We make farm equipment in small batches and sell it through dealers. Their customers, smallholders and spray contractors, ask for a battery-powered spraying quadcopter that one person can carry to the field in a pickup.

1. Volume: 100 aircraft a year.
2. Payload: 10 litres of spray liquid. Mass with batteries and an empty tank 16 kg; take-off mass at most 27 kg.
3. Flight: 10 minutes from take-off with a full tank. The tank must empty in at most 6 minutes of spraying, over a swath of at least 3 m.
4. Batteries: the 6S, 22.2 V, 16 Ah packs that our dealers stock, 64 x 190 x 77 mm and about 2 kg each, with QS8 plugs. They change without tools, and pulling one plug must make the aircraft dead.
5. Transport: folded by hand, without tools, to 1.1 x 1.1 m in plan and 0.7 m high.
6. Ground: nozzle tips at least 90 mm up. It must stand a 3 g landing with a full tank, and a 30 N snag on any nozzle.
7. Filling: through an opening of at least 35 mm, with nothing but its cap taken off.
8. Guidance: flies a planned route at a set height over the crop, with live views ahead and behind.
9. Environment: pesticide mist, dust, hosing down, and 35 °C in the shade.
10. Service: a dealer must be able to change a motor with hand tools and no soldering.
11. Cost: at most USD 4,000 to build, without batteries, for a retail price near USD 9,000.
12. Our shop: a small machining and assembly shop. We can neither lay up nor cut carbon fibre, and there is no money for injection moulds.

---

**Lift and current**

27 kg on four rotors is 27 × 9.81 / 4 = 66 N each. Six 22-inch rotors would let the aircraft survive a dead motor, but they sweep 1.47 m² against 1.82 m² for four of 30 inches. That costs about a tenth more hover power, plus two more arms, motors and controllers. I take four 30 x 9 inch folding propellers and accept that a lost rotor means a crash. We therefore deliver the autopilot with its fence switched on, and the manual has the pilot draw it round each route, clear of people.

Ideal power is 66.2^1.5 / √(2 × 1.2 × 0.456) = 515 W a rotor. At 65% overall efficiency the four draw 3.2 kW. Two packs in parallel would mean 143 A at 22.2 V. In series it is 71 A at 44.4 V, and pulling either plug opens the whole circuit. Using 80% of 16 Ah gives 10.8 minutes.

I expect about 3,000 rpm in hover, so with the propeller at 72% the shaft needs roughly 515 / 0.72 = 715 W, and 715 W / 314 rad/s = 2.3 N m. A frameless outrunner rated 2.5 N m, 5 N m peak, drives the propeller directly. Its peak corresponds to about 145 N of thrust, so I load the structure with 150 N a rotor.

The motors lie 705 mm from the centre on arms at 48 degrees. Rotors are then 943 mm apart across the aircraft, and their discs clear by 181 mm.

**An arm that folds**

Folded downward, an arm would hang its motor 316 mm below a hinge that is 360 mm up. The remaining 44 mm is the pod's own radius, so it would touch the ground. The arms therefore swing sideways through 135 degrees, all the same way round, and lie along the four sides of the body with their blades laid back.

Each root clamp ends 414 mm from its rotor, so the tube carries 150 × 0.414 = 62 N m there. A 35 x 31 mm tube has a section modulus of 1,619 mm³, which gives 38 MPa. At the first hole in its top, 363 mm from the rotor, it is 34 MPa, and about three times that, 100 MPa, at the hole's edge. That is beyond the fatigue limit of 6061 tube, about 95 MPa, and any aluminium would be heavier. Carbon-epoxy tube stands about 250 MPa, but a hole raises its stress more than it does in metal, so a drilled length must be load-tested. We can't cut it, so I buy stock tube that the supplier saws, drills and lacquers.

The fold carries 150 × 0.307 = 46 N m. A side latch would put all that on one hook. Instead a threaded sleeve, M46 x 1.5, draws the end faces of the two halves together. About nine turns by hand unscrew it, after which it slides clear, and an O-ring brakes it against vibration. Both hinge halves are 7075, turned and milled. A printed nylon hook holds the arm folded.

**The box and what hangs from it**

The centre box is two plates 46 mm apart, with walls between them and the root clamps screwed to both. The legs, and through them the tank, hang from the lower plate. In 2 mm of 7075 I estimate 148 MPa at full thrust, beside a root clamp, which is too near the fatigue limit of about 160. The plate is therefore 2.5 mm thick, and sees 148 × (2/2.5)² = 95 MPa. Phenolic of 3 mm would still see 148 × (2/3)² = 66 MPa against 25, so it serves only for the deck, the walls, the autopilot's tray and the pump's plate. Both materials cut on our router.

The tank sits between the legs, under the box, where a leak falls clear of the box. It is rotationally moulded polyethylene, which needs only a two-part mould with loose pins for the inserts' pockets. Its brackets have slotted holes and rubber pads, because such mouldings vary. The filler stands on a snout behind the frame. Its bore is 42 mm, of which the deck's rim leaves 37 mm open from straight above.

A bought pump of 2.1 L/min feeds one 0.53 L/min nozzle under each rotor, where the downwash spreads the spray.

The legs are 20 mm aluminium tube, leaning 19 degrees, joined to skids and braces by printed nylon fittings. Each cross bolt runs in a steel sleeve 0.3 mm shorter than its fitting: it takes up the play, then goes solid before it crushes the tube.

**Motors, leads and water**

The stator is bonded to a turned carrier with two sealed 6001 bearings. The controller lies in the pod below, and the motor plugs into it as it is lowered. Four screws from underneath release a motor, with no soldering. Channels in the spinning bell cap draw air in under the pod, past the controller and up through the coils.

Two 12 AWG leads and a signal lead run inside each arm. They lie in waves in the outer tube, with 58 mm to spare, because the fold draws 40 mm. Silicone bushes shut the tubes at the fold and at the pod. The spray hose hangs outside.

The box is closed with sealant below and foam under the deck, and eight 5 mm floor holes let out what still gets in. With the canopy, tray, battery lugs and the radio's leads off, 22 screws free the deck. The distribution board is reached sooner, through a hatch under the autopilot's tray. A radar on the front brace holds the height; cameras look forward and back.

**Making a hundred**

At this volume we machine or saw the metal parts, and the nylon fittings are printed in powder. The canopy is vacuum formed over one tool, so it needs draft and rounded edges.

Assembly starts with one side of the landing gear, then the braces, pump, tank and other side. The lower plate, board, walls and deck follow, then the finished arms, drop rods, tray, canopy and packs. Propellers go on last, after the powered test.

**Verdict on each target**

- Payload: missed within the mass limit, as the next line shows. I estimate 10.8 L of tank volume, to be measured on the first moulding.
- Mass: missed. My tally is 18.0 kg with batteries and 28.0 kg at take-off, against 16 and 27; stiffer arms may add more. Until at least 1 kg is saved, 27 kg allows 9 L at most. It must come out of the clamps, pods and landing gear, though I haven't yet shown that they can spare it and still bear their loads. Would the buyer then accept 17 kg empty?
- Flight time: to be tested. At 28 kg the sum gives just over 10 minutes, before counting the liquid sprayed.
- Emptying: met at the pump's rated flow, 10 / 2.1 = 4.8 minutes. Swath: to be tested.
- Batteries: met; straps and plugs only, and either plug cuts everything. There is no fuse between packs and motors, because a blown one would drop the aircraft; others of its kind fly without one too. A short can therefore set the packs alight, so the manual has the battery leads checked for chafing at every change of packs.
- Folded size: met, about 0.87 x 0.92 x 0.59 m.
- Nozzle height: met, 108 mm. The radar's face is only 32 mm up, so stubble can reach it; it needs a higher mount or a guard, still to be drawn.
- Landing: to be drop-tested. 200 N a leg puts only about 11 MPa of bending in the tube at the brace, but the nylon fittings and lower plate need proof.
- Snag: the drop rod sees about 50 MPa at its hose slot, and even three times that at the slot's ends is under 6061's yield of about 275; the bought nozzle's plastic collar is to be tested.
- Filling: met, 42 mm bore, 37 mm of it open from straight above.
- Guidance: equipment fitted; to be flown.
- Mist, dust, hosing and heat: to be tested.
- Motor change: met; four screws and a plug, and four more screws to move the propeller to the new motor.
- Cost: not costed; parts and hours must be priced against USD 4,000 before release. Stock tube, our own sheet parts, printed fittings and the formed canopy serve it.

Two weak spots remain. I estimate the arms' sideways vibration at about 45 Hz, close to the rotors' 50 Hz in hover, so the first flights need a vibration log. As the tank empties, the rotors slow to 50 × √(18/27) = 41 Hz and cross it, so the arms must be stiffened well past 50 Hz, which may add mass. And 5 N m by hand gives the sleeve only 5 / (0.2 × 0.046) = 0.5 kN of preload, which holds the faces shut up to about 0.5 kN × 22 mm = 11 N m. Hover alone bends the fold with 66 × 0.307 = 20 N m, so the faces will part slightly; the joint must be checked for wear. The sleeve must pull 46 / 0.022 = 2.1 kN by hand and have a catch against unscrewing; how has to be worked out.

The model below has none of these changes yet. Sleeve, arms, the radar's mount or guard, the costing and the mass to be saved hold up its release; whether 17 kg empty will do is for the buyer to say.

design.py (build123d, millimetres) builds the pieces and their assembly, and ends with product, the parts list, where each made piece names the folder of its shop programs. Its other words: bodies: what moves as one, the first standing still; joins: how the copies of a body hold; joints: a tree, each at 0 in the pose drawn; stops: copies that meet at the end of a range; cables: drawn only; order: each copy with the way it comes from, and how far; show: about six seconds of the product at work; comes_out: pulls right out; in_place: wound, tied or threaded where it sits; limbs: a latch, tab or flap that bends as part of its piece; carries: the load of its use; yearly: how many are made in a year; spec: the ratings, loads, sizes and flows of such a product; drives: what moves each axis; tools: tool points with their payload; balances: it walks, flies, swims or balances. Part 1 of 5:

FILE: design.py
"""Ten-litre spray quadcopter with four folding arms. The nose points to -y."""

import functools
import math
from copy import deepcopy

from build123d import *


# Metric screws: pitch and clearance hole; head diameter, head height and key; nut width, thread height and whole height
PITCH = {3: 0.5, 4: 0.7, 5: 0.8, 6: 1}
CLEAR = {3: 3.4, 4: 4.5, 5: 5.5, 6: 6.4}
CAP_HEAD = {3: (5.5, 3, 2.5), 4: (7, 4, 3)}
BUTTON_HEAD = {3: (5.7, 1.65, 2), 4: (7.6, 2.2, 2.5), 5: (9.5, 2.75, 3), 6: (10.5, 3.3, 4)}
LOCK_NUT = {3: (5.5, 2.4, 4), 4: (7, 3.2, 5)}
LEAD_IN = 0.5
# Every screw in metal gets threadlocker, and every nut on a bolt has a nylon insert.

# Layout: the arms run radially; s is the distance from the centre along an arm
ARM_NAMES = ("front left", "rear left", "rear right", "front right")
ARM_ANGLE = 48
ARM_ANGLES = (-ARM_ANGLE, ARM_ANGLE, 180 - ARM_ANGLE, ARM_ANGLE - 180)
ROTOR_ANGLES, BLADE_LAGS = (51, -53, 45, -41), ((-2, 1), (-4, 3), (0, 0), (0, -1))
ARM_Z, ROOT_S, PIVOT_S, MOTOR_S = 360, 197, 389, 705

PLATE_T, WALL_T, BOX_H, PLATE_RIM, PLATE_CORNER_R = 3, 2, 46, 2.5, 3
FLOOR_T, FLOOR_EDGE = 2.5, 0.3  # the lower plate, and the chamfer of its edges
FLOOR_Z, DECK_Z = ARM_Z - BOX_H / 2 - FLOOR_T, ARM_Z + BOX_H / 2 + PLATE_T
SIDE_X, END_Y, CORNER_AT, CORNER_ALONG = 166, 216, 221.5, 60
END_WALL_L, SIDE_WALL_L, CORNER_WALL_L = 194, 296, 48
END_TABS, SIDE_TABS, CORNER_TABS = (-70, 0, 70), (-115, 0, 115), (0,)
TAB_L, TAB_R, TAB_END_R, SLOT_L, SLOT_W = 16, 1.55, 0.4, 20.6, 2.2  # the walls are bonded into the lower plate with elastic polyurethane sealant, which also closes their ends on each other and on the root clamps
WALL_FOOT_L, WALL_FOOT_RAMP, FLOOR_BOND = 30, 4, 0.5  # each wall stands on a foot round its middle tab; its ends and outer tabs lie in a bed of sealant, so that they can move with the heat
DECK_SLOT_DEPTH, TAB_PLAY, WALL_GASKET_W, WALL_GASKET_SLIT = 2, 0.2, 6, (18, 1.1)  # the deck is only screwed on: it lies on foam strips, whose slits hug the walls' upper tabs; these stand dry in blind slots
DRAIN_D, DRAIN_AT = 5, ((92, 210), (160, 120))  # each corner of the floor drains, whichever way the ground falls
EAR_S, EAR_HALF, EAR_ROOT_S = 260, 26, 227
POST_D, POST_SPOTS = 8, [(-80, -200), (80, -200), (-80, 200), (80, 200), (-85, -24), (85, -24)]
FRAME_THREAD_L = 10
HATCH_SIZE, HATCH_R, TRAY_SIZE, TRAY_T, TRAY_NOTCH_D = (152, 224), 10, (172, 240), 2, 11  # the board and its plugs are reached under the autopilot's tray
TRAY_SPOTS = [(x, y) for x in (-81, 81) for y in (-90, 0, 90)]
DECK_GROMMET, DECK_GROMMET_SPOTS = (20, 17.5, 23), [(-22, -88), (22, -88), (0, 56)]  # hole, bore, flange
FLOOR_GROMMET, FLOOR_GROMMET_SPOTS, FLOOR_LEAD_Y = (16, 20, 1.5), [(-140, -105), (140, -105)], 2.4  # hole, which passes a plug, flange, its height

# Arm tubes and root clamps. The tubes are stock roll-wrapped carbon-epoxy tube, which its supplier cuts to length and drills.
# Their lacquer, and epoxy on the cut ends and in the holes, keep the carbon off the aluminium of clamps and hinges
TUBE_D, TUBE_WALL, TUBE_SEAT_D = 35, 2, 35.1
ROOT_W, ROOT_ROUND_D, ROOT_BOSS_D, ROOT_L, ROOT_STOP = 48, 64, 40, 94, 4
ROOT_FLANGES, ROOT_SCREW_X, ROOT_SCREW_Y = ((0, 10), (50, 62)), (5, 56), 19
ROOT_RIB = (23, 27)  # it shuts the box between the ends of two walls
ROOT_LOCK_X = 69
PINCH_FROM, PINCH_W, PINCH_R, PINCH_FILLET = 68, 10, 27, 3.5
PINCH_X, PINCH_Z = (76, 87), -22.5
SLIT_W, SLIT_SAW_D, SLIT_END = 1, 40, (84, -33)

# Fold: sizes along the arm count from the hinge pin
HINGE_D, HINGE_BORE, HINGE_SOCKET_L, SPLIT_X = 39, 24, 40, 9
INNER_END_X, OUTER_END_X = -52, 83
PIN_D, PIN_L, PIN_Y, FOLD_ANGLE = 4, 20, 17, 135
PIN_BORE, PIN_SEAT_D = 4.05, 3.98  # the pin turns in the cheeks and is pressed into the tongue, which holds it between them
TONGUE_T, TONGUE_R, TONGUE_PLAY = 12, 4.5, 0.1
FORK_GAP = 0.15  # the fork's floor slants like the folded tongue, whose round end shuts the slot at every angle
FORK_RELIEF, FORK_FLAT, FORK_FLAT_X, FORK_FILLET = 2, (11.5, PIN_L / 2), -2.5, 3.2
THREAD_D, THREAD_PITCH, THREAD_FROM_X = 46, 1.5, -6
FLANGE_D, FLANGE_END_X, HOLLOW_D, HOLLOW_FROM_X, MOUTH_CHAMFER = 44, 29, 30, 23, 1
BUSH_L, BUSH_SQUEEZE, LEAD_PITCH = 9, 0.4, 5.5  # slit bushes grip the leads, and shut the inner tube at the fold and the outer tube at the pod
SLACK_FROM_X, SLACK_STEP, SLACK_CRESTS, SLACK_RISE = 82, 30, 5, (25, 19)  # between them the motor leads and the signal lead lie in waves
TUBE_DRAIN_S = 600  # wash water leaves the outer tube by a hole in its underside
SLEEVE_D, SLEEVE_FROM_X, SLEEVE_TO_X, SLEEVE_BAND, SLEEVE_PLAY = 51, -5, 35, (47, 4), 0.3
SLEEVE_THREAD_TO_X, SLEEVE_RELIEF, SLEEVE_TRAVEL, SLEEVE_GUIDE_PLAY = 9.5, (46.6, 3), 18, 0.1
FLUTES, FLUTE_D, FLUTE_DEPTH = 18, 8, 1.1
ORING_CORD, ORING_GROOVE, ORING_X = 2, (42.4, 2.6), 32
RIVET_D, RIVET_HOLE_D, RIVET_HEAD, RIVET_GRIP, RIVET_BULB_D, RIVET_X = 4, 4.1, (8.4, 1.7), 4.3, 5.8, (-24, 57.5)
PEG_HOLE_D, INNER_PEG_X, OUTER_PEG_X = 3.2, (-47, -39), (70, 78)  # these are bonded, and have upright screws there
TIE_S, TIE_W, TIE_T, TIE_HEAD, TIE_DROP, ROOT_TIE_TURN = (306, 476, 571), 3.6, 1.2, (6.4, 6.2, 4.6), 26, 30
BAND_X, BAND_W = -27, 14  # the strap that ties the folded blades is kept on the rear left arm

# Fold catch: sizes count like the outer half's, when that is folded. A stud in place of one rivet lands on the anvil, and a hook latches behind its head.
STUD_X, STUD_SHOULDER, STUD_HEAD, STUD_THREAD_L = RIVET_X[1], (5.5, 5), (8.5, 2.4), 6  # DIN 923 M4
CATCH_W, CATCH_BACK_Y, CATCH_HOLE, COLLAR_D, COLLAR_L, COLLAR_BORE = 22, 57, (12, 47, 42), 43.5, 17, 39.3
HOOK_L, HOOK_T, HOOK_GAP, HOOK_CRANK = 25, 2.4, 1.2, 3.2  # the hook's root lies inside the line of the pull, so that the load draws it shut
HOOK_PLAY, HOOK_BARB, HOOK_LAND, HOOK_LEAD_IN, HOOK_NOSE = 0.25, 1.5, 0.6, 30, 3  # the barb is square, and holds three times the arm's weight
HOOK_TAB, HOOK_SWING = (14, 14), 4.4  # a thumb frees the arm by pushing this tab toward the pod

# Pod: sizes count from the motor's axis at the height of the tube's axis; -x points to the body
POD_D, POD_BOTTOM_Z, POD_CHAMFER, POD_SPLIT = 88, -32, 6, 0.5
NECK_X, NECK_END_X, TUBE_END_X, NECK_D, NECK_FILLET = -95, -46, -50, 41, 5.5
LUG_HALF, LUG_T, LUG_END_X, LUG_SCREW_X, LUG_SCREW_Y, LUG_SEAT_Z = 27, 7, -68, (-87, -77), 23, 5.5
POD_PEG_X, POD_BEVEL, POD_PORT_Z = -78, 0.8, -13
CAVITY_D, CAVITY_FLOOR_Z, CAVITY_FILLET, BOSS_AT_R, BOSS_D = 80, -28, 4.5, 34, 9
LEAD_NOTCH, LEAD_Z, SPOT_D, CARRIER_SEAT_Z = (18, -14.5), -10.5, 6.4, -26  # the leads are laid into an open notch, plugs and all
INLET_SIZE, INLET_Y, VENT_D, VENT_AT_R, VENT_STEP = (28, 8), 30, 9, 31, 22  # air enters under the pod, passes the controller and rises through the carrier
CARRIER_D, CARRIER_T, CARRIER_PLAY, TOWER_SHOULDER_D = 84, 5, 0.1, 40
PHASE_X, PHASE_PITCH, PHASE_PLUG, PHASE_PLUG_Z, PHASE_SOCKET_WALL = 27, 7, (22, 8), (-14, -2.5), 1.5  # the motor plugs into its controller as it is lowered
ESC_SIZE, ESC_X, ESC_END, ESC_PEG, ESC_PEG_X = (52, 36, 11), 7, (10, 24, 21), (4, 2.5), 20

# Motor: frameless 8120 outrunner on two 6001 bearings
STATOR_D, STATOR_BORE, STACK_Z, STACK_L, SLOTS, POLES = 81, 36, 4.5, 20, 36, 40
WINDING_R, WINDING_OVER, TOOTH_W, AIR_GAP, MAGNET_W, GLUE_GAP = (24, 38), 3.5, 2.4, 0.4, 5.4, 0.05
RING_BORE, RING_Z = 84.8, (0.5, 29)
FAN_CHANNELS, FAN_W, FAN_H, FAN_FROM_R = 15, 10, 3, 28  # channels in the bell cap fling the air out under its rim
BEARING_BORE, BEARING_D, BEARING_W, BEARING_INNER_D, BEARING_SEAT_D, BEARING_SHOULDER_D = 12, 28, 8, 17.1, 27.98, 24.5
FLOATING_SEAT_D, WAVE_WASHER = 28.01, (27.6, 23, 0.3, 1.4)  # the lower bearing locates; the upper slides, on a wave washer: outside, inside, sheet, working height
CARRIER_Z, TOWER_TOP_Z = -POD_SPLIT - CARRIER_T, 26.5
BELL_RIM_Z, BELL_TOP_Z, BELL_BOSS_D, BELL_BOSS_Z, BELL_SPIGOT = 33.5, 35, 44, 28, (1.5, 3.5)
SHAFT_HEAD, SHAFT_END_Z, SHAFT_PRESS, SHAFT_THREAD_L, SPACER_D = (18, 3), -5.2, 0.04, 12, 16

# Propeller: 30 x 9 inch, folding
HUB_L, HUB_W, HUB_D, HUB_T, HUB_FILLET, HUB_SCREW_AT = 97, 27, 42, 7, 6, (8, 14)
HUB_POST_X, HUB_POST_W, HUB_POST_R, HUB_POST_SCREW_X = (13.5, 21.3), 24, 1, 17.4
HUB_PLATE_W, HUB_PLATE_T, HUB_PLATE_R = 24, 4, 1.5
BLADE_PIVOT_X, BLADE_ROOT_T, BLADE_ROOT_L, BLADE_WASHER, BLADE_SWING, BLADE_BOLT_FLANGE = 35, 8.8, 22, (22, 1), 90, (11.8, 1)
BLADE_PIN_D, BLADE_PIN_HEAD, BLADE_PIN_PRESS, BLADE_PIN_PLAY, BLADE_PIN_THREAD_L = 8, (11, 1.5), 0.03, 0.04, 12  # the pin stands in reamed holes of hub and plate
BLADE_PLAY, BLADE_RING_CORD, BLADE_RING_SEAT = 0.2, 2, (13, 1.4)  # an O-ring in the hub plate, squeezed by a fifth, presses the washers on the blade
BLADE_Z = BELL_TOP_Z + HUB_T + BLADE_WASHER[1] + BLADE_ROOT_T / 2
HUB_PLATE_Z = BLADE_Z + BLADE_ROOT_T / 2 + BLADE_WASHER[1] + BLADE_PLAY
# radius, leading edge, its height, chord, angle, thickness, fullness, camber
BLADE_ROWS = [(54, 12.5, 0, 25, 0, 7.5, 4, 0), (85, 17, 3, 46, 14, 6, 2.2, 1), (115, 21, 5, 66, 19, 5.5, 2, 2.5), (160, 21, 5, 65, 15, 4.5, 2, 2.5), (230, 18, 4, 55, 11, 3.5, 2, 2),
              (300, 14, 3, 44, 8, 2.8, 2, 1.5), (355, 10, 2, 34, 7, 2, 2, 1), (370, 7, 2, 28, 6, 1.7, 2, 0.8), (381, 0, 1, 14, 6, 1.2, 2, 0.4)]

# Drop rod and nozzle
ROD_D, ROD_WALL, ROD_Z = 14, 2, (-185, -36)
ROD_SOCKET_D, ROD_SOCKET_L, ROD_FLANGE, ROD_SCREW_PCD = 19, 41, (36, 4.5), 28.4
ROD_GROOVES, ROD_GROOVE_STEP, ROD_GROOVE = 3, 5.5, (1.5, 0.6)
ROD_SLOT_Z, ROD_SLOT = -86, (22, 7)
NOZZLE_D, NOZZLE_Z, VALVE_Z, NOZZLE_CAP_D, NOZZLE_TIP_Z = 17, (-230, -176), -211, 30, -252
NOZZLE_LUG, NOZZLE_SCREW_AT = (9, 8, 9), (11.5, 4, -180.5)
NOZZLE_BARB, NOZZLE_STEM_D = (4.6, 20), 10  # the hose is pushed on above the collar, before the holder goes on the rod
VALVE_L, VALVE_NUT, NOZZLE_CAP_Z = 41, (27, 15, 15), (-245, -228)
UNION_AT, UNION_SIZE, UNION_SLOPE = (-37, 0, -57), (13, 34), 45

# Landing gear: t counts along a leg from the skid's axis
GEAR_D, GEAR_WALL, GEAR_SEAT_D, GEAR_BOSS_D, GEAR_GRIP, GEAR_HOLE_D = 20, 1, 20.3, 27, 24, 5.1
CRUSH_D, CRUSH_WALL, CRUSH_SEAT_D, CRUSH_SHORT = 5, 0.4, 5.3, 0.3  # a cross bolt takes up its fitting's play, then goes solid on a steel sleeve
SKID_X, SKID_Z, SKID_L, LEG_Y, LEG_LEAN = 256, 18, 552, 70, 19
SKID_WALL = 2
FOAM_D, FOAM_L, FOAM_BORE = 36, 198, 18
SKID_TEE_L, SKID_TEE_TOP, SKID_TEE_BOLT_T, LEG_FROM_T = 24, 33, 23, 12
BRACE_Z, BRACE_L, BRACE_BOLT_X, BRACE_TEE_X, BRACE_TEE_TOP, BRACE_TEE_BOLT_T = 62, 452, 215, 206, 64, 56
LEG_SOCKET_FLANGE, LEG_SOCKET_T, LEG_SOCKET_L, LEG_SOCKET_FLOOR, LEG_SOCKET_BOLT, LEG_SOCKET_SEAT_D, LEG_SCREW_Y = (30, 44), 12, 40, 10, 29, 20.1, 17.5
BRACKET_Z, BRACKET_H, BRACKET_PLATE, BRACKET_WEB, BRACKET_BOLT_UP = 280, 34, (5, 62, 24), (14, 20), 9
BRACKET_SLOT_L, BRACKET_PAD_T, LARGE_WASHER = 9.5, 3, (15, 5.3, 1)  # slots and a rubber pad take up the moulded tank's scatter
LEG_TIE_T, LEG_TIE_DROP = (170, 230), 16
CLIP_T, CLIP_H, CLIP_EAR, METER_SIZE, METER_AT, METER_SCREW_X, METER_PORT = 226, 24, (11, 12), (30, 30, 36), (30, 12), (23, 37), 30

# Tank: z, half width, front, rear
TANK_WALL, TANK_CORNER_R, TANK_EDGE_R = 2.6, 40, 10
TANK_ROWS = [(163, 44, -104, -14), (178, 72, -128, 40), (196, 102, -152, 102), (216, 124, -168, 148), (228, 131, -171, 165), (241, 132, -173, 177), (254, 127, -172, 185), (275, 127, -170, 190),
             (300, 126, -165, 190), (320, 124, -160, 186)]
PANEL_ROWS = [(205, 48, -155, -100), (222, 50, -174, -100), (240, 50, -178, -100), (275, 50, -174, -100), (298, 49, -169, -100), (312, 49, -158, -100)]
SNOUT_ROWS, SNOUT_CORNER_R = [(282, 21, 120, 182), (291, 26, 120, 250), (302, 34, 120, 286), (319, 38, 120, 300)], 16  # it carries the filler behind the frame, and drains into the tank
FILLER_AT, FILLER_D, FILLER_L, FILLER_THREAD, FILLER_CAP_D = (60, 255), 50, 43, (3, 12), 58  # the neck rises above the tank, beside the folded rear left pod
UMBRELLA, UMBRELLA_STEM_D, UMBRELLA_BEAD, BREATHER_HOLES = (14, 1), 2.5, (4, 1.5), (4, 4, 2)  # the cap's valve lets air in and no liquid out; its holes: radius, count, diameter
FLOAT_VENT_AT, FLOAT_VENT_BODY, FLOAT_VENT_HOOD = (60, -120), (16, 12), (20, 7)  # it frees the air that a slope would trap in the nose, and its float shuts against liquid
OUTLET_Y, OUTLET_D, OUTLET_Z, OUTLET_THREAD, OUTLET_COVER_D = -58, 36, 146, (3, 10), 44
NECK_WALL, NECK_FLANGE = 4, (4, 3)  # both threaded necks and the vent are spin-welded into bores
FILLER_BORE, OUTLET_BORE, OUTLET_SEAT_Z = FILLER_D - NECK_WALL, OUTLET_D - NECK_WALL, TANK_ROWS[0][0]
FILLER_SEAT, FLOAT_VENT_SEAT = Pos(*FILLER_AT, SNOUT_ROWS[-1][0]), Pos(*FLOAT_VENT_AT, TANK_ROWS[-1][0])
TANK_PAD_X, TANK_PAD, TANK_PAD_R, TANK_PAD_DRAFT, TANK_PAD_FOOT, TANK_SCREW_Y, TANK_INSERT = 133, (70, 32), 6, 40, 15, 21, (8, 10)
FRONT_INSERT, FRONT_NUT_X, FRONT_NUT_AT = (5, 6), 35, ((-170.8, 292, 15), (-177.9, 245, 3))  # y, z, and how far the wall leans back there

# Pump, radar and hoses
PUMP_X, PUMP_PLATE_SIZE, PUMP_PLATE_Z, SADDLE_L, SADDLE_BOLT_X = -66, (86, 166), 76, 72, 26
PUMP_WINDOW, PUMP_BASE_T = (40, 100), 3
PUMP_FOOT_X, PUMP_FOOT_Y, PUMP_FOOT_H, PUMP_AXIS_H, PUMP_PORT = 32, (-36, 36), 7, 30, (42, -75, -10)
PUMP_MOTOR, PUMP_HEAD, PUMP_SWITCH, PUMP_SPIGOT_L, PUMP_ARMATURE = (50, -52, 75), (58, 44, 52), (26, 12, 26), 56, (30, 60)
FITTING_THREAD, FITTING_L, CHECK_VALVE_AT, CHECK_VALVE_L, FILTER_SIZE, FILTER_GRIP = (13.16, 1.337, 7), 21, 42, 34, (20, 34), 14  # G1/4 port
RADAR_X, RADAR_SIZE, RADAR_Z, RADAR_BRACKET_L, RADAR_PLATE_T, RADAR_SCREW_AT = -160, (80, 64, 12), 44, 82, 3, (33, 25)
RADAR_EAR, RADAR_PINCH_X, RADAR_RIB, RADAR_RIB_Z = (10, 11), (-26, 26), (32, 2), (-5, 4)
HOSE_D, SUCTION_D, DROP_HOSE_D = 8, 12, 6
ELBOW_Z, ELBOW_L, STRAINER_SIZE, GASKET_T, LID_T = 126, 24, (22, 30), 1.5, 2.5
TEE_D, TEE_ARM, TEE_Y, MAIN_TEE_Y, TEE_LUG_AT = 12, 22, 196, -125, 10
HOSE_Z = FLOOR_Z - TEE_D / 2

# Canopy: heights count from the deck. Spine: y, half width, height of the crease, height of the crown
CANOPY_WALL, CANOPY_DRAFT, CANOPY_EDGE_R, CANOPY_LIP, CANOPY_TRIM_R = 2, 4, 5, 1.5, 10.5
SPINE_ROWS = [(0, 94, 98, 109), (50, 94, 97, 108), (100, 93, 92, 103), (150, 88, 78, 90), (190, 79, 60, 72), (215, 72, 43, 55), (242, 66, 18, 28)]
SKIRT_H, NOSE_Y, NOSE_CORNER, SKIRT_X, SKIRT_Y, SKIRT_CORNER_R, BAY_Y = 31, 244, (109, 216), 169, 128, 7, 111
CHEEK_CENTRE, CHEEK_R = (30, 115, -64), 143
BRIDGE_L, BRIDGE_AT = 2.4, ((92.2, 111.1, 2), (89.6, 119.2, 31))  # where three faces meet, the hot sheet bridges the corner
CANOPY_EAR_S, CANOPY_SCREW_AT, NUT_HOLE_D = 246, (233, 17), 4.2
SEAL_T, SEAL_FREE_T, SEAL_IN = 1, 1.5, 4.5  # foam gaskets under the canopy and the deck, squeezed by a third
CANOPY_Z = DECK_Z + SEAL_T
MAST_Y, MAST_PAD_D, MAST_PAD_Z, MAST_FOOT, MAST_SCREW_X, MAST_BORE = 78, 42, 110, (31, 22, 9), 8.5, 7
MAST_H, MAST_LEAN, MAST_SECTION, MAST_DISH, DISC_SIZE, DISC_Y, DISC_SCREW_X = 82, 28, (13, 19), (44, 3), (66, 10), 22, 16
DOUBLER_D, DOUBLER_T, DOUBLER_GLUE = 80, 3, 0.1  # glued under the canopy, it spreads a knock on the mast
TAPPING_D, TAPPING_L, TAPPING_PILOT_D = 2.9, 13, 2.3

# Batteries and electrics
BATTERY_SIZE, BATTERY_X, BATTERY_Y = (64, 190, 77), 130.5, -13
STRAP_W, STRAP_T, STRAP_Y = 22, 1.5, (-67, 45)
SEAT_L, SEAT_T, SEAT_CHANNEL, SEAT_SCREW_Y, SEAT_SCREW_Z, BATTERY_PAD_T = 46, 4, (24, 1.7), 18, 2, 1  # each strap passes under a seat, so the deck has no slot for it
BATTERY_UP = SEAT_T + BATTERY_PAD_T
SOCKET_X, SOCKET_Y, SOCKET_RISE = 153, 96, 35  # where the socket's axis crosses the deck, and its slope: the plug stands clear of pack and canopy
SOCKET_HOLDER, SOCKET_FOOT, SOCKET_SCREW_X, SOCKET_CORNER_R = (24, 26, 19), (51, 5), (-45, -25), 3  # length, width, height; the foot's length and thickness
SOCKET_COLLAR, SOCKET_COLLAR_X, SOCKET_COLLAR_PLAY, SOCKET_BORE = (27, 24, 5), -4, 0.3, 8.4
SOCKET_L, SOCKET_SHANK, SOCKET_GLUE = 8, (22, 11, 8), 0.2  # the socket and the ends of its tails are potted in the holder
CASE_WALL, CASE_CORNER_R, BATTERY_WINDOW, BUCKLE_Z, LEAD_BOSS, LEAD_EXIT_Z, PLUG_GRIP, PLUG_PRESS = 2, 4, (48, 56), 13, (32, 26, 16), 71, 7, 0.04
CASE_SEAM_Y, CASE_SEAM = 72, (1, 0.6)  # a cap closes each end of the case
CASE_SCREW_AT, BALANCE_SOCKET, BALANCE_AT = (20, 84), (20, 5, 7), (19, 54)
TAIL_DROP, TAIL_TURN_X, LEAD_OUT = 26, 104, 13  # the tails run straight until they lie so far under the deck, the pack's leads so far out of the plug
QS8_PITCH, QS8_BODY = 12.5, (25, 14, 22)  # QS8 battery plug: pitch of its poles; width, height and the length that it stands out
XT60_PITCH, XT60_HOLE_D = 7.2, 2.7  # pins of XT60 plugs
HEXAGON_STANDOFF_M = 3  # thread, major diameter
HEXAGON_STANDOFF_L = 10  # length
HEXAGON_STANDOFF_AF = 5.5  # width across flats
HEXAGON_STANDOFF_DEPTH = 5.0  # thread depth from each end; half of L where it runs right through
BOARD_SIZE, BOARD_T, BOARD_CORNER_R, BOARD_HOLE_AT = (140, 156), 2, 5, (63, 71)
BOARD_Z = FLOOR_Z + FLOOR_T + HEXAGON_STANDOFF_L
MOTOR_SOCKET_AT = (38, 68)
TERMINALS = {"minus": (54, 34), "middle": (0, 16), "plus": (-54, 34)}
TERMINAL_SIZE, TERMINAL_THREAD_L, TERMINAL_PINS, TERMINAL_PITCH, TERMINAL_HOLE_D = (16, 16, 10), 9, 5, 2.54, 1.5  # press-fit terminals M6 with 5 x 5 pins
LUG_PALM, LUG_BARREL = (13, 2), (9, 11, 26)  # tube lug of 16 mm2: width and thickness; diameter, start and end
XT60_BODY = (15.6, 15.4, 8.2, 15)  # width, length of the socket, height, length that the plug stands out
BOARD_SOCKETS = {"autopilot": (0, 56), "reserve": (0, 66), "radio": (10, -62), "lamps": (-10, -62), "pump": (61, -44), "radar": (60, -30), "meter": (-61, -44), "status": (32, 56)}
SIGNAL_SOCKET_AT, XA_PITCH, XA_BODY = (50, 57), 2.5, (5, 6.4, 9.8)  # JST XA plugs, which latch; each pin-out has a pole count of its own
VH_POLES, VH_PITCH, VH_BODY, VH_LATCH = {"pump": 2, "radio": 3}, 3.96, (3.9, 6.8, 16.5), (1.5, 1.7)  # JST VH plugs, mated: length beyond the pins, width, height; the latch likewise
VH_HOLE_D, VH_PINS_Y = 1.7, 1.4  # their pins stand off the middle of the body, toward the latch
VH_PINS_AT = {name: (BOARD_SOCKETS[name][0], BOARD_SOCKETS[name][1] + VH_PINS_Y) for name in VH_POLES}
SUPPLY_LEAD_D, MOTOR_LEAD_D, PHASE_LEAD_D, SIGNAL_LEAD_D, PUMP_LEAD_D, COAX_D = 8, 4.4, 3.2, 3, 3.6, 2.5  # the first three are 6, 12 and 14 AWG
PILOT_SIZE, PILOT_Y, DAMPER_SIZE = (46, 96, 18), -14, (44, 50, 5)
RADIO_SIZE, RADIO_Y, RADIO_EARS, RADIO_SCREW_X = (76, 52, 20), -152, (98, 12, 3), 43
RADIO_FINS, RADIO_FIN = (12, 4), (1.2, 12)  # count and pitch; thickness and height. Its fan blows down through them, and the canopy sheds the heat
RADIO_FAN, RADIO_FAN_BORE, RADIO_FAN_HUB_D, RADIO_FAN_BLADES = (40, 40, 10), 37, 21, 7
CAMERA_SIZE, CAMERA_Z, CAMERA_SCREW_X, CAMERA_HOLE_D, LAMP_X, LAMP_D = (108, 40, 25), 1, 22, 14, 35, 17
PANEL_THREAD_D, PANEL_THREAD_L, PANEL_HEAD, PANEL_X = 16, 14, (22, 9), 60  # the rear camera stands away from the filler, the status lamp in the middle
SMA_D, SMA_PITCH, SMA_L, ANTENNA_OUT, ANTENNA_L, ANTENNA_D = 6.35, 0.706, 11, 32, 104, 9  # 1/4-36 thread of an SMA socket


def sin(angle):
    return math.sin(math.radians(angle))


def cos(angle):
    return math.cos(math.radians(angle))


def tan(angle):
    return math.tan(math.radians(angle))


def on_arm(s, beside):
    """The point in plan at s along the rear left arm, and so far to its left."""
    return s * cos(ARM_ANGLE) - beside * sin(ARM_ANGLE), s * sin(ARM_ANGLE) + beside * cos(ARM_ANGLE)


def four(x, y):
    return [(x, -y), (x, y), (-x, y), (-x, -y)]


def leg_x(z):
    return SKID_X - (z - SKID_Z) * tan(LEG_LEAN)


def leg_t(z):
    return (z - SKID_Z) / cos(LEG_LEAN)


UP, DOWN = (Align.CENTER, Align.CENTER, Align.MIN), (Align.CENTER, Align.CENTER, Align.MAX)
INNER_TUBE_S = (ROOT_S + ROOT_STOP, PIVOT_S + INNER_END_X + HINGE_SOCKET_L)
OUTER_TUBE_S = (PIVOT_S + OUTER_END_X - HINGE_SOCKET_L, MOTOR_S + TUBE_END_X)
LEG_TO_T = leg_t(FLOOR_Z) - LEG_SOCKET_FLOOR
LEG_BOLT_T = (SKID_TEE_BOLT_T, BRACE_TEE_BOLT_T, leg_t(BRACKET_Z) + BRACKET_BOLT_UP, leg_t(FLOOR_Z) - LEG_SOCKET_BOLT)
ROOT_SPOTS = [p for x in ROOT_SCREW_X for y in (-ROOT_SCREW_Y, ROOT_SCREW_Y) for p in four(*on_arm(ROOT_S + x, y))]
CANOPY_SPOTS = [p for way in (-1, 1) for p in four(*on_arm(CANOPY_SCREW_AT[0], way * CANOPY_SCREW_AT[1]))]
LEG_SPOTS = [p for way in (-1, 1) for p in four(leg_x(FLOOR_Z), LEG_Y + way * LEG_SCREW_Y)]
BOSS_SPOTS = four(BOSS_AT_R * cos(45), BOSS_AT_R * sin(45))
LUG_SPOTS = [(x, way * LUG_SCREW_Y) for x in LUG_SCREW_X for way in (-1, 1)]
ROD_SPOTS = [(0, -ROD_SCREW_PCD / 2), (0, ROD_SCREW_PCD / 2)]
VENT_SPOTS = [(VENT_AT_R * cos(angle), VENT_AT_R * sin(angle)) for middle in (90, 180, 270) for angle in (middle - VENT_STEP, middle, middle + VENT_STEP)]
FOLDED = Pos(0, PIN_Y, 0) * Rot(0, 0, FOLD_ANGLE) * Pos(0, -PIN_Y, 0)
SEAT_SPOTS = [(side * BATTERY_X, y) for side in (1, -1) for y in STRAP_Y]
SEAT_SCREW_SPOTS = [(x, y + way * SEAT_SCREW_Y) for x, y in SEAT_SPOTS for way in (-1, 1)]
SOCKET_SPOTS = [(side * (SOCKET_X + x), SOCKET_Y) for side in (1, -1) for x in SOCKET_SCREW_X]
SOCKET_AXIS = Rot(0, -SOCKET_RISE, 0)
RADIO_SPOTS = [(way * RADIO_SCREW_X, RADIO_Y) for way in (-1, 1)]
NUT_SPOTS = CANOPY_SPOTS + TRAY_SPOTS + SEAT_SCREW_SPOTS + SOCKET_SPOTS + RADIO_SPOTS
PANEL_SPOTS = [(PANEL_X, 0), (0, 0)]
TEES = [Pos(0, -TEE_Y, HOSE_Z), Pos(0, TEE_Y, HOSE_Z) * Rot(0, 0, 180), Pos(0, MAIN_TEE_Y, HOSE_Z) * Rot(0, 0, 90)]
TEE_SPOTS = [tuple((tee * Pos(0, -TEE_LUG_AT)).position)[:2] for tee in TEES]
SADDLE_SPOTS = four(SADDLE_BOLT_X, LEG_Y)
FRONT_NUT_SPOTS = [((way * FRONT_NUT_X, y, z), (0, -cos(lean), sin(lean))) for y, z, lean in FRONT_NUT_AT for way in (-1, 1)]
CRUSH_L, SADDLE_CRUSH_L = GEAR_GRIP - CRUSH_SHORT, PUMP_PLATE_Z - BRACE_Z + GEAR_GRIP / 2 - CRUSH_SHORT
PUMP_FOOT_SPOTS = [(way * PUMP_FOOT_X, y) for way in (-1, 1) for y in PUMP_FOOT_Y]


def wall_place(turn, out, along=0):
    """A wall that stands so far out from the centre and looks to -y, then turned about the centre."""
    return Rot(0, 0, turn) * Pos(along, -out, ARM_Z) * Rot(90, 0, 0)


def wall_line(wall):
    """The middle of a wall in plan, with x along it."""
    return Pos(0, 0, -ARM_Z) * wall * Pos(0, 0, WALL_T / 2) * Rot(-90, 0, 0)


FRONT_WALL, REAR_WALL = wall_place(0, END_Y), wall_place(180, END_Y)
SIDE_WALLS = [wall_place(turn, SIDE_X) for turn in (90, -90)]
CORNER_WALLS = [wall_place(turn + way * 45, CORNER_AT, -way * CORNER_ALONG) for turn in (0, 180) for way in (-1, 1)]
WALL_TABS = [(wall, x) for walls, tabs in (([FRONT_WALL, REAR_WALL], END_TABS), (SIDE_WALLS, SIDE_TABS), (CORNER_WALLS, CORNER_TABS)) for wall in walls for x in tabs]
WALL_SLOTS = [wall_line(wall) * Pos(x, 0) for wall, x in WALL_TABS]
OUTER_SLOTS = [wall_line(wall) * Pos(x, 0) for wall, x in WALL_TABS if x]

# Outlines of the turned pieces, as (radius, place along the axis)
ROOT_WAISTS = [(ROOT_FLANGES[0][1], ROOT_RIB[0]), (ROOT_RIB[1], ROOT_FLANGES[1][0])]
ROOT_OUTSIDE = [(ROOT_ROUND_D / 2, 0), *(p for a, b in ROOT_WAISTS for p in ((ROOT_ROUND_D / 2, a), (ROOT_BOSS_D / 2, a), (ROOT_BOSS_D / 2, b), (ROOT_ROUND_D / 2, b))),
                (ROOT_ROUND_D / 2, ROOT_FLANGES[1][1]), (ROOT_BOSS_D / 2, ROOT_FLANGES[1][1]), (ROOT_BOSS_D / 2, PINCH_FROM), (PINCH_R, PINCH_FROM), (PINCH_R, ROOT_L)]
ROOT_INSIDE = [(TUBE_SEAT_D / 2 + LEAD_IN, ROOT_L), (TUBE_SEAT_D / 2, ROOT_L - LEAD_IN), (TUBE_SEAT_D / 2, ROOT_STOP), (TUBE_D / 2 - TUBE_WALL, ROOT_STOP), (TUBE_D / 2 - TUBE_WALL, 0)]
INNER_OUTSIDE = [(HINGE_D / 2 - LEAD_IN, INNER_END_X), (HINGE_D / 2, INNER_END_X + LEAD_IN), (HINGE_D / 2, THREAD_FROM_X), (THREAD_D / 2, THREAD_FROM_X), (THREAD_D / 2, SPLIT_X - 1), (THREAD_D / 2 - 1, SPLIT_X)]
INNER_INSIDE = [(TUBE_SEAT_D / 2 + LEAD_IN, INNER_END_X), (TUBE_SEAT_D / 2, INNER_END_X + LEAD_IN), (TUBE_SEAT_D / 2, INNER_END_X + HINGE_SOCKET_L), (HINGE_BORE / 2 + MOUTH_CHAMFER, INNER_END_X + HINGE_SOCKET_L),
                (HINGE_BORE / 2, INNER_END_X + HINGE_SOCKET_L + MOUTH_CHAMFER), (HINGE_BORE / 2, SPLIT_X - MOUTH_CHAMFER), (HINGE_BORE / 2 + MOUTH_CHAMFER, SPLIT_X)]
OUTER_OUTSIDE = [(HINGE_D / 2 - LEAD_IN, OUTER_END_X), (HINGE_D / 2, OUTER_END_X - LEAD_IN), (HINGE_D / 2, FLANGE_END_X), (FLANGE_D / 2 - LEAD_IN, FLANGE_END_X), (FLANGE_D / 2, FLANGE_END_X - LEAD_IN), (FLANGE_D / 2, -TONGUE_R)]
OUTER_INSIDE = [(TUBE_SEAT_D / 2 + LEAD_IN, OUTER_END_X), (TUBE_SEAT_D / 2, OUTER_END_X - LEAD_IN), (TUBE_SEAT_D / 2, OUTER_END_X - HINGE_SOCKET_L), (HOLLOW_D / 2, OUTER_END_X - HINGE_SOCKET_L),
                (HOLLOW_D / 2, HOLLOW_FROM_X), (HINGE_BORE / 2, HOLLOW_FROM_X - (HOLLOW_D - HINGE_BORE) / 2), (HINGE_BORE / 2, -TONGUE_R)]
SLEEVE_OUTSIDE = [(SLEEVE_D / 2 - 1, SLEEVE_FROM_X), (SLEEVE_D / 2, SLEEVE_FROM_X + 1), (SLEEVE_D / 2, SLEEVE_TO_X - SLEEVE_BAND[1]), (SLEEVE_BAND[0] / 2, SLEEVE_TO_X - SLEEVE_BAND[1]), (SLEEVE_BAND[0] / 2, SLEEVE_TO_X)]
SLEEVE_INSIDE = [(THREAD_D / 2, SLEEVE_FROM_X), (THREAD_D / 2, SLEEVE_THREAD_TO_X), (SLEEVE_RELIEF[0] / 2, SLEEVE_THREAD_TO_X), (SLEEVE_RELIEF[0] / 2, SLEEVE_THREAD_TO_X + SLEEVE_RELIEF[1]),
                 ((FLANGE_D + SLEEVE_GUIDE_PLAY) / 2, SLEEVE_THREAD_TO_X + SLEEVE_RELIEF[1]), ((FLANGE_D + SLEEVE_GUIDE_PLAY) / 2, FLANGE_END_X), ((HINGE_D + SLEEVE_PLAY) / 2, FLANGE_END_X), ((HINGE_D + SLEEVE_PLAY) / 2, SLEEVE_TO_X)]
TOWER_R, DISC_R, SPIGOT_R = (STATOR_BORE - GLUE_GAP) / 2, (CARRIER_D - CARRIER_PLAY) / 2, (RING_BORE - GLUE_GAP) / 2
CARRIER_OUTSIDE = [(TOWER_R - LEAD_IN, TOWER_TOP_Z), (TOWER_R, TOWER_TOP_Z - LEAD_IN), (TOWER_R, STACK_Z), (TOWER_SHOULDER_D / 2, STACK_Z), (TOWER_SHOULDER_D / 2, -POD_SPLIT), (DISC_R, -POD_SPLIT),
                   (DISC_R, CARRIER_Z + LEAD_IN), (DISC_R - LEAD_IN, CARRIER_Z)]
WAVE_WASHER_Z = TOWER_TOP_Z - BEARING_W - WAVE_WASHER[3]
UPPER_SEAT = [(FLOATING_SEAT_D / 2 + LEAD_IN, TOWER_TOP_Z), (FLOATING_SEAT_D / 2, TOWER_TOP_Z - LEAD_IN), (FLOATING_SEAT_D / 2, WAVE_WASHER_Z), (BEARING_SHOULDER_D / 2, WAVE_WASHER_Z)]
LOWER_SEAT = [(BEARING_SEAT_D / 2 + LEAD_IN, CARRIER_Z), (BEARING_SEAT_D / 2, CARRIER_Z + LEAD_IN), (BEARING_SEAT_D / 2, CARRIER_Z + BEARING_W), (BEARING_SHOULDER_D / 2, CARRIER_Z + BEARING_W)]
BELL_TOP = [(BELL_BOSS_D / 2, BELL_TOP_Z), (POD_D / 2, BELL_RIM_Z), (POD_D / 2, RING_Z[1])]
BELL_UNDERSIDE = [(BEARING_INNER_D / 2, TOWER_TOP_Z), (BEARING_INNER_D / 2, BELL_BOSS_Z), (BELL_BOSS_D / 2, BELL_BOSS_Z), (BELL_BOSS_D / 2, RING_Z[1]), (SPIGOT_R - BELL_SPIGOT[0], RING_Z[1]),
                  (SPIGOT_R - BELL_SPIGOT[0], RING_Z[1] - BELL_SPIGOT[1]), (SPIGOT_R - LEAD_IN, RING_Z[1] - BELL_SPIGOT[1]), (SPIGOT_R, RING_Z[1] - BELL_SPIGOT[1] + LEAD_IN), (SPIGOT_R, RING_Z[1])]
BELL_BORE = [(BEARING_BORE / 2 + LEAD_IN, BELL_TOP_Z), (BEARING_BORE / 2, BELL_TOP_Z - LEAD_IN), (BEARING_BORE / 2, TOWER_TOP_Z)]
SHAFT_OUTSIDE = [(BEARING_BORE / 2 - LEAD_IN, SHAFT_END_Z), (BEARING_BORE / 2, SHAFT_END_Z + LEAD_IN), (BEARING_BORE / 2, TOWER_TOP_Z), ((BEARING_BORE + SHAFT_PRESS) / 2, TOWER_TOP_Z + LEAD_IN),
                 ((BEARING_BORE + SHAFT_PRESS) / 2, BELL_TOP_Z), ((SHAFT_HEAD[0] - GLUE_GAP) / 2, BELL_TOP_Z), ((SHAFT_HEAD[0] - GLUE_GAP) / 2, BELL_TOP_Z + SHAFT_HEAD[1] - LEAD_IN), (SHAFT_HEAD[0] / 2 - LEAD_IN, BELL_TOP_Z + SHAFT_HEAD[1])]
SPACER_L, SPACER_BORE = TOWER_TOP_Z - CARRIER_Z - 2 * BEARING_W, BEARING_BORE + 0.2
BLADE_PIN_L = HUB_PLATE_Z + HUB_PLATE_T - BELL_TOP_Z
BLADE_PIN_OUTSIDE = [(BLADE_PIN_D / 2 - LEAD_IN, BLADE_PIN_L), ((BLADE_PIN_D - BLADE_PIN_PLAY) / 2, BLADE_PIN_L - LEAD_IN), ((BLADE_PIN_D - BLADE_PIN_PLAY) / 2, HUB_T), ((BLADE_PIN_D + BLADE_PIN_PRESS) / 2, HUB_T - LEAD_IN),
                     ((BLADE_PIN_D + BLADE_PIN_PRESS) / 2, BLADE_PIN_HEAD[1]), (BLADE_PIN_HEAD[0] / 2 - LEAD_IN / 2, BLADE_PIN_HEAD[1]), (BLADE_PIN_HEAD[0] / 2 - LEAD_IN / 2, 0)]
ROD_SOCKET_Z = POD_BOTTOM_Z - ROD_SOCKET_L

ROD_GROOVE_Z = [POD_BOTTOM_Z - ROD_FLANGE[1] - (k + 1) * ROD_GROOVE_STEP for k in range(ROD_GROOVES)]
ROD_SOCKET_OUTSIDE = [(ROD_SOCKET_D / 2 - 1, ROD_SOCKET_Z), (ROD_SOCKET_D / 2, ROD_SOCKET_Z + 1), (ROD_SOCKET_D / 2, POD_BOTTOM_Z - ROD_FLANGE[1]), (ROD_FLANGE[0] / 2, POD_BOTTOM_Z - ROD_FLANGE[1]), (ROD_FLANGE[0] / 2, POD_BOTTOM_Z)]
ROD_SOCKET_INSIDE = [(ROD_D / 2 + GLUE_GAP + LEAD_IN, ROD_SOCKET_Z), (ROD_D / 2 + GLUE_GAP, ROD_SOCKET_Z + LEAD_IN), (ROD_D / 2 + GLUE_GAP, ROD_Z[1]), (ROD_D / 2 - ROD_WALL, ROD_Z[1]), (ROD_D / 2 - ROD_WALL, POD_BOTTOM_Z)]

# Radial holes in the arms: place along the piece, the way the drill goes, diameter.
# The screws in them are pegs: they carry only shear, and their thread lies in the metal round the tube.
SIDEWAYS, DOWNWARD = ((0, 1, 0), (0, -1, 0)), (0, 0, -1)
INNER_TUBE_HOLES = [*((s - INNER_TUBE_S[0], way, RIVET_HOLE_D) for s in (ROOT_S + ROOT_LOCK_X, PIVOT_S + RIVET_X[0]) for way in SIDEWAYS),
                    *((PIVOT_S + x - INNER_TUBE_S[0], DOWNWARD, PEG_HOLE_D) for x in INNER_PEG_X)]
OUTER_TUBE_HOLES = [*((PIVOT_S + RIVET_X[1] - OUTER_TUBE_S[0], way, RIVET_HOLE_D) for way in SIDEWAYS),
                    *((s - OUTER_TUBE_S[0], DOWNWARD, PEG_HOLE_D) for s in (*(PIVOT_S + x for x in OUTER_PEG_X), MOTOR_S + POD_PEG_X)),
                    (TUBE_DRAIN_S - OUTER_TUBE_S[0], (0, 0, 1), RIVET_HOLE_D)]


def facing(at, way):
    """A place at that point whose z points that way."""
    return Plane(tuple(Vector(at)), z_dir=tuple(Vector(way))).location


def rod(at, way, d, length, mode=Mode.ADD):
    with Locations(facing(at, way)):
        Cylinder(d / 2, length, align=UP, mode=mode)


def bore(at, way, d, depth):
    rod(at, way, d, depth, Mode.SUBTRACT)


def tapped(at, way, d, depth):
    """A blind tapped hole, drilled three pitches deeper than its thread."""
    bore(at, way, d, depth)
    bore(at, way, d - PITCH[d], depth + 3 * PITCH[d])


def holes(spots, d):
    with Locations(*spots):
        Circle(d / 2, mode=Mode.SUBTRACT)


def half_section(points, axis="Z"):
    """The face that a turned piece is revolved from."""
    with BuildSketch(Plane.XZ) as section:
        Polygon(*(p if axis == "Z" else p[::-1] for p in points), align=None)
    return section.sketch


def smooth(rows, count):
    """Rows at even steps of their first number, on curves that pass through the given ones and never overshoot them."""
    rates = [[(v - u) / (b[0] - a[0]) for u, v in zip(a, b)] for a, b in zip(rows, rows[1:])]
    tangents = [rates[0], *([2 * p * q / (p + q) if p * q > 0 else 0 for p, q in zip(a, b)] for a, b in zip(rates, rates[1:])), rates[-1]]
    out = []
    for i in range(count):
        s = rows[0][0] + (rows[-1][0] - rows[0][0]) * i / (count - 1)
        k = max(j for j in range(len(rows) - 1) if rows[j][0] <= s)
        h = rows[k + 1][0] - rows[k][0]
        t = (s - rows[k][0]) / h
        out.append([(1 + 2 * t) * (1 - t) ** 2 * a + t * (1 - t) ** 2 * h * p + t * t * (3 - 2 * t) * b + t * t * (t - 1) * h * q for a, b, p, q in zip(rows[k], rows[k + 1], tangents[k], tangents[k + 1])])
    return out


def slopes(rows, column):
    """At each row, how fast that column changes with the first."""
    near = [(rows[max(k - 1, 0)], rows[min(k + 1, len(rows) - 1)]) for k in range(len(rows))]
    return [(b[column] - a[column]) / (b[0] - a[0]) for a, b in near]


# ---------------------------------------------------------------- centre box


def plate_outline(deck=False):
    """The lower plate follows the walls; the deck runs out under the whole rim of the canopy, as a seat for its gasket."""
    side_x, ear = SIDE_X + WALL_T + PLATE_RIM, [on_arm(EAR_S, EAR_HALF), on_arm(EAR_S, -EAR_HALF)]
    if deck:
        end = (NOSE_CORNER[0] + PLATE_RIM - CANOPY_LIP, NOSE_CORNER[1] + PLATE_RIM)
        corner = [end, on_arm(CANOPY_EAR_S, EAR_HALF), *ear, on_arm(CANOPY_EAR_S, -EAR_HALF), (side_x, SKIRT_Y)]
    else:
        end = (END_WALL_L / 2 + WALL_T, END_Y + WALL_T + PLATE_RIM)
        corner = [end, on_arm(EAR_ROOT_S, EAR_HALF), *ear, (side_x, on_arm(EAR_ROOT_S, -EAR_HALF)[1])]
    with BuildSketch() as outline:
        with BuildLine():
            Polyline(*corner, *((x, -y) for x, y in corner[::-1]))
            mirror(about=Plane.YZ)
            for way in (1, -1):
                if deck:
                    ThreePointArc((-end[0], way * end[1]), (0, way * (NOSE_Y + PLATE_RIM)), (end[0], way * end[1]))
                else:
                    Line((-end[0], way * end[1]), (end[0], way * end[1]))
        make_face()
        fillet(outline.vertices(), PLATE_CORNER_R)
    return outline.sketch


def slot_mouths(face):
    return [edge for wire in face.inner_wires() if any((wire.bounding_box().center() - slot.position).length < 2 * PLATE_T for slot in WALL_SLOTS) for edge in wire.edges()]


def make_lower_plate():
    with BuildPart() as plate:
        with BuildSketch():
            add(plate_outline())
            with Locations(*WALL_SLOTS):
                SlotOverall(SLOT_L, SLOT_W, mode=Mode.SUBTRACT)
            with Locations(*OUTER_SLOTS):
                SlotOverall(SLOT_L, WALL_T + 2 * FLOOR_BOND, mode=Mode.SUBTRACT)
            holes(ROOT_SPOTS + POST_SPOTS + LEG_SPOTS, CLEAR[4])
            holes(four(*BOARD_HOLE_AT) + TEE_SPOTS, CLEAR[3])
            holes(FLOOR_GROMMET_SPOTS, FLOOR_GROMMET[0])
            holes([spot for at in DRAIN_AT for spot in four(*at)], DRAIN_D)
        extrude(amount=FLOOR_T, dir=(0, 0, 1))
        chamfer([edge for face in plate.faces().filter_by(Plane.XY) for edge in (*face.outer_wire().edges(), *slot_mouths(face))], FLOOR_EDGE)
    return plate.part


def make_upper_plate():
    with BuildPart() as plate:
        with BuildSketch():
            add(plate_outline(deck=True))
            with Locations(*((side * (SOCKET_X + SOCKET_COLLAR_X), SOCKET_Y) for side in (1, -1))):
                RectangleRounded(*(v + 2 * SOCKET_COLLAR_PLAY for v in SOCKET_COLLAR[:2]), SOCKET_CORNER_R, mode=Mode.SUBTRACT)
            holes(ROOT_SPOTS + POST_SPOTS, CLEAR[4])
            holes(NUT_SPOTS, NUT_HOLE_D)
            RectangleRounded(*HATCH_SIZE, HATCH_R, mode=Mode.SUBTRACT)
        extrude(amount=PLATE_T, dir=(0, 0, 1))
        with BuildSketch():
            with Locations(*WALL_SLOTS):
                SlotOverall(SLOT_L, SLOT_W)
        extrude(amount=DECK_SLOT_DEPTH, dir=(0, 0, 1), mode=Mode.SUBTRACT)
        chamfer(slot_mouths(plate.faces().sort_by(Axis.Z)[0]), LEAD_IN)
    return plate.part


def make_autopilot_tray():
    with BuildPart() as tray:
        with BuildSketch():
            RectangleRounded(*TRAY_SIZE, HATCH_R)
            holes(POST_SPOTS[-2:], TRAY_NOTCH_D)
            holes(TRAY_SPOTS, CLEAR[3])
            holes(DECK_GROMMET_SPOTS, DECK_GROMMET[0])
        extrude(amount=TRAY_T)
    return tray.part


def wall_outline(length, tabs):
    """A wall with its tabs; their round ends lead in, and their round roots lie in the slots. The upper edge leaves room for a gasket, the lower for sealant."""
    low, high = -BOX_H / 2 - FLOOR_T, BOX_H / 2 + DECK_SLOT_DEPTH - TAB_PLAY
    with BuildSketch() as outline:
        with Locations((0, (FLOOR_BOND - SEAL_T) / 2)):
            Rectangle(length, BOX_H - SEAL_T - FLOOR_BOND)
        toe, ankle = (WALL_FOOT_L / 2, -BOX_H / 2), (WALL_FOOT_L / 2 + WALL_FOOT_RAMP, FLOOR_BOND - BOX_H / 2)
        Polygon(toe, ankle, (-ankle[0], ankle[1]), (-toe[0], toe[1]), align=None)
        with Locations(*((x, (low + high) / 2) for x in tabs)):
            Rectangle(TAB_L, high - low)
        corners = outline.vertices().filter_by(lambda v: any(abs(v.X - x) < TAB_L / 2 + 1 for x in tabs))
        fillet(corners.filter_by(lambda v: abs(v.Y) < BOX_H / 2 + 1), TAB_R)
        fillet(outline.vertices().group_by(Axis.Y)[0], TAB_END_R)
        fillet(outline.vertices().group_by(Axis.Y)[-1], 2 * LEAD_IN)
    return outline.sketch


def make_front_wall():
    with BuildPart() as wall:
        with BuildSketch():
            add(wall_outline(END_WALL_L, END_TABS))
            holes([(-CAMERA_SCREW_X, CAMERA_Z), (CAMERA_SCREW_X, CAMERA_Z)], CLEAR[3])
            holes([(0, CAMERA_Z)], CAMERA_HOLE_D)
        extrude(amount=WALL_T)
    return wall.part


def make_rear_wall():
    with BuildPart() as wall:
        with BuildSketch():
            add(wall_outline(END_WALL_L, END_TABS))
            holes(PANEL_SPOTS, PANEL_THREAD_D + 0.2)
        extrude(amount=WALL_T)
    return wall.part


def make_side_wall():
    with BuildPart() as wall:
        with BuildSketch():
            add(wall_outline(SIDE_WALL_L, SIDE_TABS))
            holes([(0, 0)], SMA_D + 0.15)
        extrude(amount=WALL_T)
    return wall.part


def make_corner_wall():
    with BuildPart() as wall:
        extrude(wall_outline(CORNER_WALL_L, CORNER_TABS), amount=WALL_T)
    return wall.part


def wall_gasket(*walls):
    """A strip over walls, given as (place, length), from one root clamp to the next. The origin lies over the middle of the first."""
    here = wall_line(walls[0][0]).inverse()
    with BuildPart() as gasket:
        with BuildSketch():
            for wall, length in walls:
                with Locations(here * wall_line(wall)):
                    SlotCenterToCenter(length, WALL_GASKET_W)
            with Locations(*(here * slot for slot in WALL_SLOTS)):
                SlotOverall(*WALL_GASKET_SLIT, mode=Mode.SUBTRACT)
            with Locations(*(here * Rot(0, 0, angle) * Pos(ROOT_S + ROOT_L / 2, 0) for angle in ARM_ANGLES)):
                Rectangle(ROOT_L, ROOT_W, mode=Mode.SUBTRACT)
        extrude(amount=SEAL_FREE_T, dir=(0, 0, 1))
    return gasket.part


def make_end_gasket():
    return wall_gasket((FRONT_WALL, END_WALL_L), *((wall, CORNER_WALL_L) for wall in CORNER_WALLS[:2]))


def make_side_gasket():
    return wall_gasket((SIDE_WALLS[0], SIDE_WALL_L))


def make_frame_post():
    with BuildPart() as post:
        Cylinder(POST_D / 2, BOX_H, align=UP)
        tapped((0, 0, 0), (0, 0, 1), 4, FRAME_THREAD_L)
        tapped((0, 0, BOX_H), DOWNWARD, 4, FRAME_THREAD_L)
    return post.part


# ---------------------------------------------------------------- arms


def pinch_section():
    """The root clamp's boss with its ears, seen along the arm."""
    with BuildSketch() as section:
        with Locations(Rot(0, 0, -90)):
            Circle(ROOT_BOSS_D / 2)
        Rectangle(PINCH_W, PINCH_R + 1, align=(Align.CENTER, Align.MAX))
        fillet(section.vertices().filter_by(lambda v: -ROOT_BOSS_D / 2 < v.Y < -1), PINCH_FILLET)
    return section.sketch


def make_root_clamp():
    with BuildPart() as clamp:
        revolve(half_section(ROOT_OUTSIDE + ROOT_INSIDE, "X"), Axis.X)
        with BuildSketch(Plane.YZ):
            Circle(ROOT_ROUND_D)
            Rectangle(ROOT_W, BOX_H, mode=Mode.SUBTRACT)
        extrude(amount=ROOT_FLANGES[1][1], mode=Mode.SUBTRACT)
        with BuildSketch(Plane.YZ.offset(PINCH_FROM)):
            Circle(ROOT_ROUND_D)
            add(pinch_section(), mode=Mode.SUBTRACT)
        extrude(amount=ROOT_L, mode=Mode.SUBTRACT)
        for x in ROOT_SCREW_X:
            for y, z in four(ROOT_SCREW_Y, BOX_H / 2):
                tapped((x, y, z), (0, 0, -z), 4, FRAME_THREAD_L)
        bore((ROOT_LOCK_X, -ROOT_W, 0), (0, 1, 0), 4, 2 * ROOT_W)
        for x in PINCH_X:
            bore((x, 0, PINCH_Z), (0, -1, 0), 3, PINCH_W)
            bore((x, 0, PINCH_Z), (0, 1, 0), CLEAR[3], PINCH_W)
            bore((x, PINCH_W / 2, PINCH_Z), (0, 1, 0), SPOT_D, ROOT_W)
        with BuildSketch(Plane.XZ):
            with Locations((SLIT_END[0] + SLIT_SAW_D / 2, SLIT_END[1])):
                SlotCenterToCenter(SLIT_SAW_D, SLIT_SAW_D)
        extrude(amount=SLIT_W / 2, both=True, mode=Mode.SUBTRACT)
    return clamp.part


def arm_tube(span, drilled):
    with BuildPart() as tube:
        with BuildSketch(Plane.YZ):
            Circle(TUBE_D / 2)
            Circle(TUBE_D / 2 - TUBE_WALL, mode=Mode.SUBTRACT)
        extrude(amount=span[1] - span[0])
        for x, way, d in drilled:
            bore((x, 0, 0), -Vector(way), d, TUBE_D)
    return tube.part


def make_inner_tube():
    return arm_tube(INNER_TUBE_S, INNER_TUBE_HOLES)


def make_outer_tube():
    return arm_tube(OUTER_TUBE_S, OUTER_TUBE_HOLES)


def socket_holes(rivet_x, peg_x, far_d=RIVET_HOLE_D):
    bore((rivet_x, 0, 0), (0, -1, 0), RIVET_HOLE_D, HINGE_D)
    bore((rivet_x, 0, 0), (0, 1, 0), far_d, HINGE_D)
    for x in peg_x:
        bore((x, 0, 0), (0, 0, 1), 3, HINGE_D)


def make_inner_hinge():
    with BuildPart() as hinge:
        revolve(half_section(INNER_OUTSIDE + INNER_INSIDE[::-1], "X"), Axis.X)
        with Locations(FOLDED * Pos(0, PIN_Y + TONGUE_R + FORK_GAP, 0)):
            Box(THREAD_D, THREAD_D, TONGUE_T + 2 * TONGUE_PLAY, align=(Align.CENTER, Align.MAX, Align.CENTER), mode=Mode.SUBTRACT)
        with BuildSketch(Plane.YZ.offset(FORK_FLAT_X)):
            with Locations(*((FORK_FLAT[0] + HINGE_D / 2, way * (FORK_FLAT[1] + HINGE_D / 2)) for way in (-1, 1))):
                RectangleRounded(HINGE_D, HINGE_D, FORK_FILLET)  # flats for the pin's drill
        extrude(amount=THREAD_D, mode=Mode.SUBTRACT)
        with Locations((SPLIT_X - FORK_RELIEF, PIN_Y, 0)):
            Box(THREAD_D, THREAD_D, THREAD_D, align=(Align.MIN, Align.MIN, Align.CENTER), mode=Mode.SUBTRACT)  # room for the other half's face to swing
        bore((0, PIN_Y, THREAD_D), DOWNWARD, PIN_BORE, 2 * THREAD_D)
        socket_holes(RIVET_X[0], INNER_PEG_X)
    return hinge.part


def make_outer_hinge():
    with BuildPart() as hinge:
        revolve(half_section(OUTER_OUTSIDE + OUTER_INSIDE[::-1], "X"), Axis.X)
        with BuildPart(mode=Mode.SUBTRACT):
            with Locations((SPLIT_X, 0, 0)):
                Box(THREAD_D, THREAD_D, THREAD_D, align=(Align.MAX, Align.CENTER, Align.CENTER))
            with BuildSketch():
                with Locations((SPLIT_X, PIN_Y)):
                    SlotCenterToCenter(2 * SPLIT_X, 2 * TONGUE_R)
            extrude(amount=TONGUE_T / 2, both=True, mode=Mode.SUBTRACT)
        bore((0, PIN_Y, THREAD_D), DOWNWARD, PIN_SEAT_D, 2 * THREAD_D)
        socket_holes(RIVET_X[1], OUTER_PEG_X, far_d=4)  # tapped for the stud
    return hinge.part
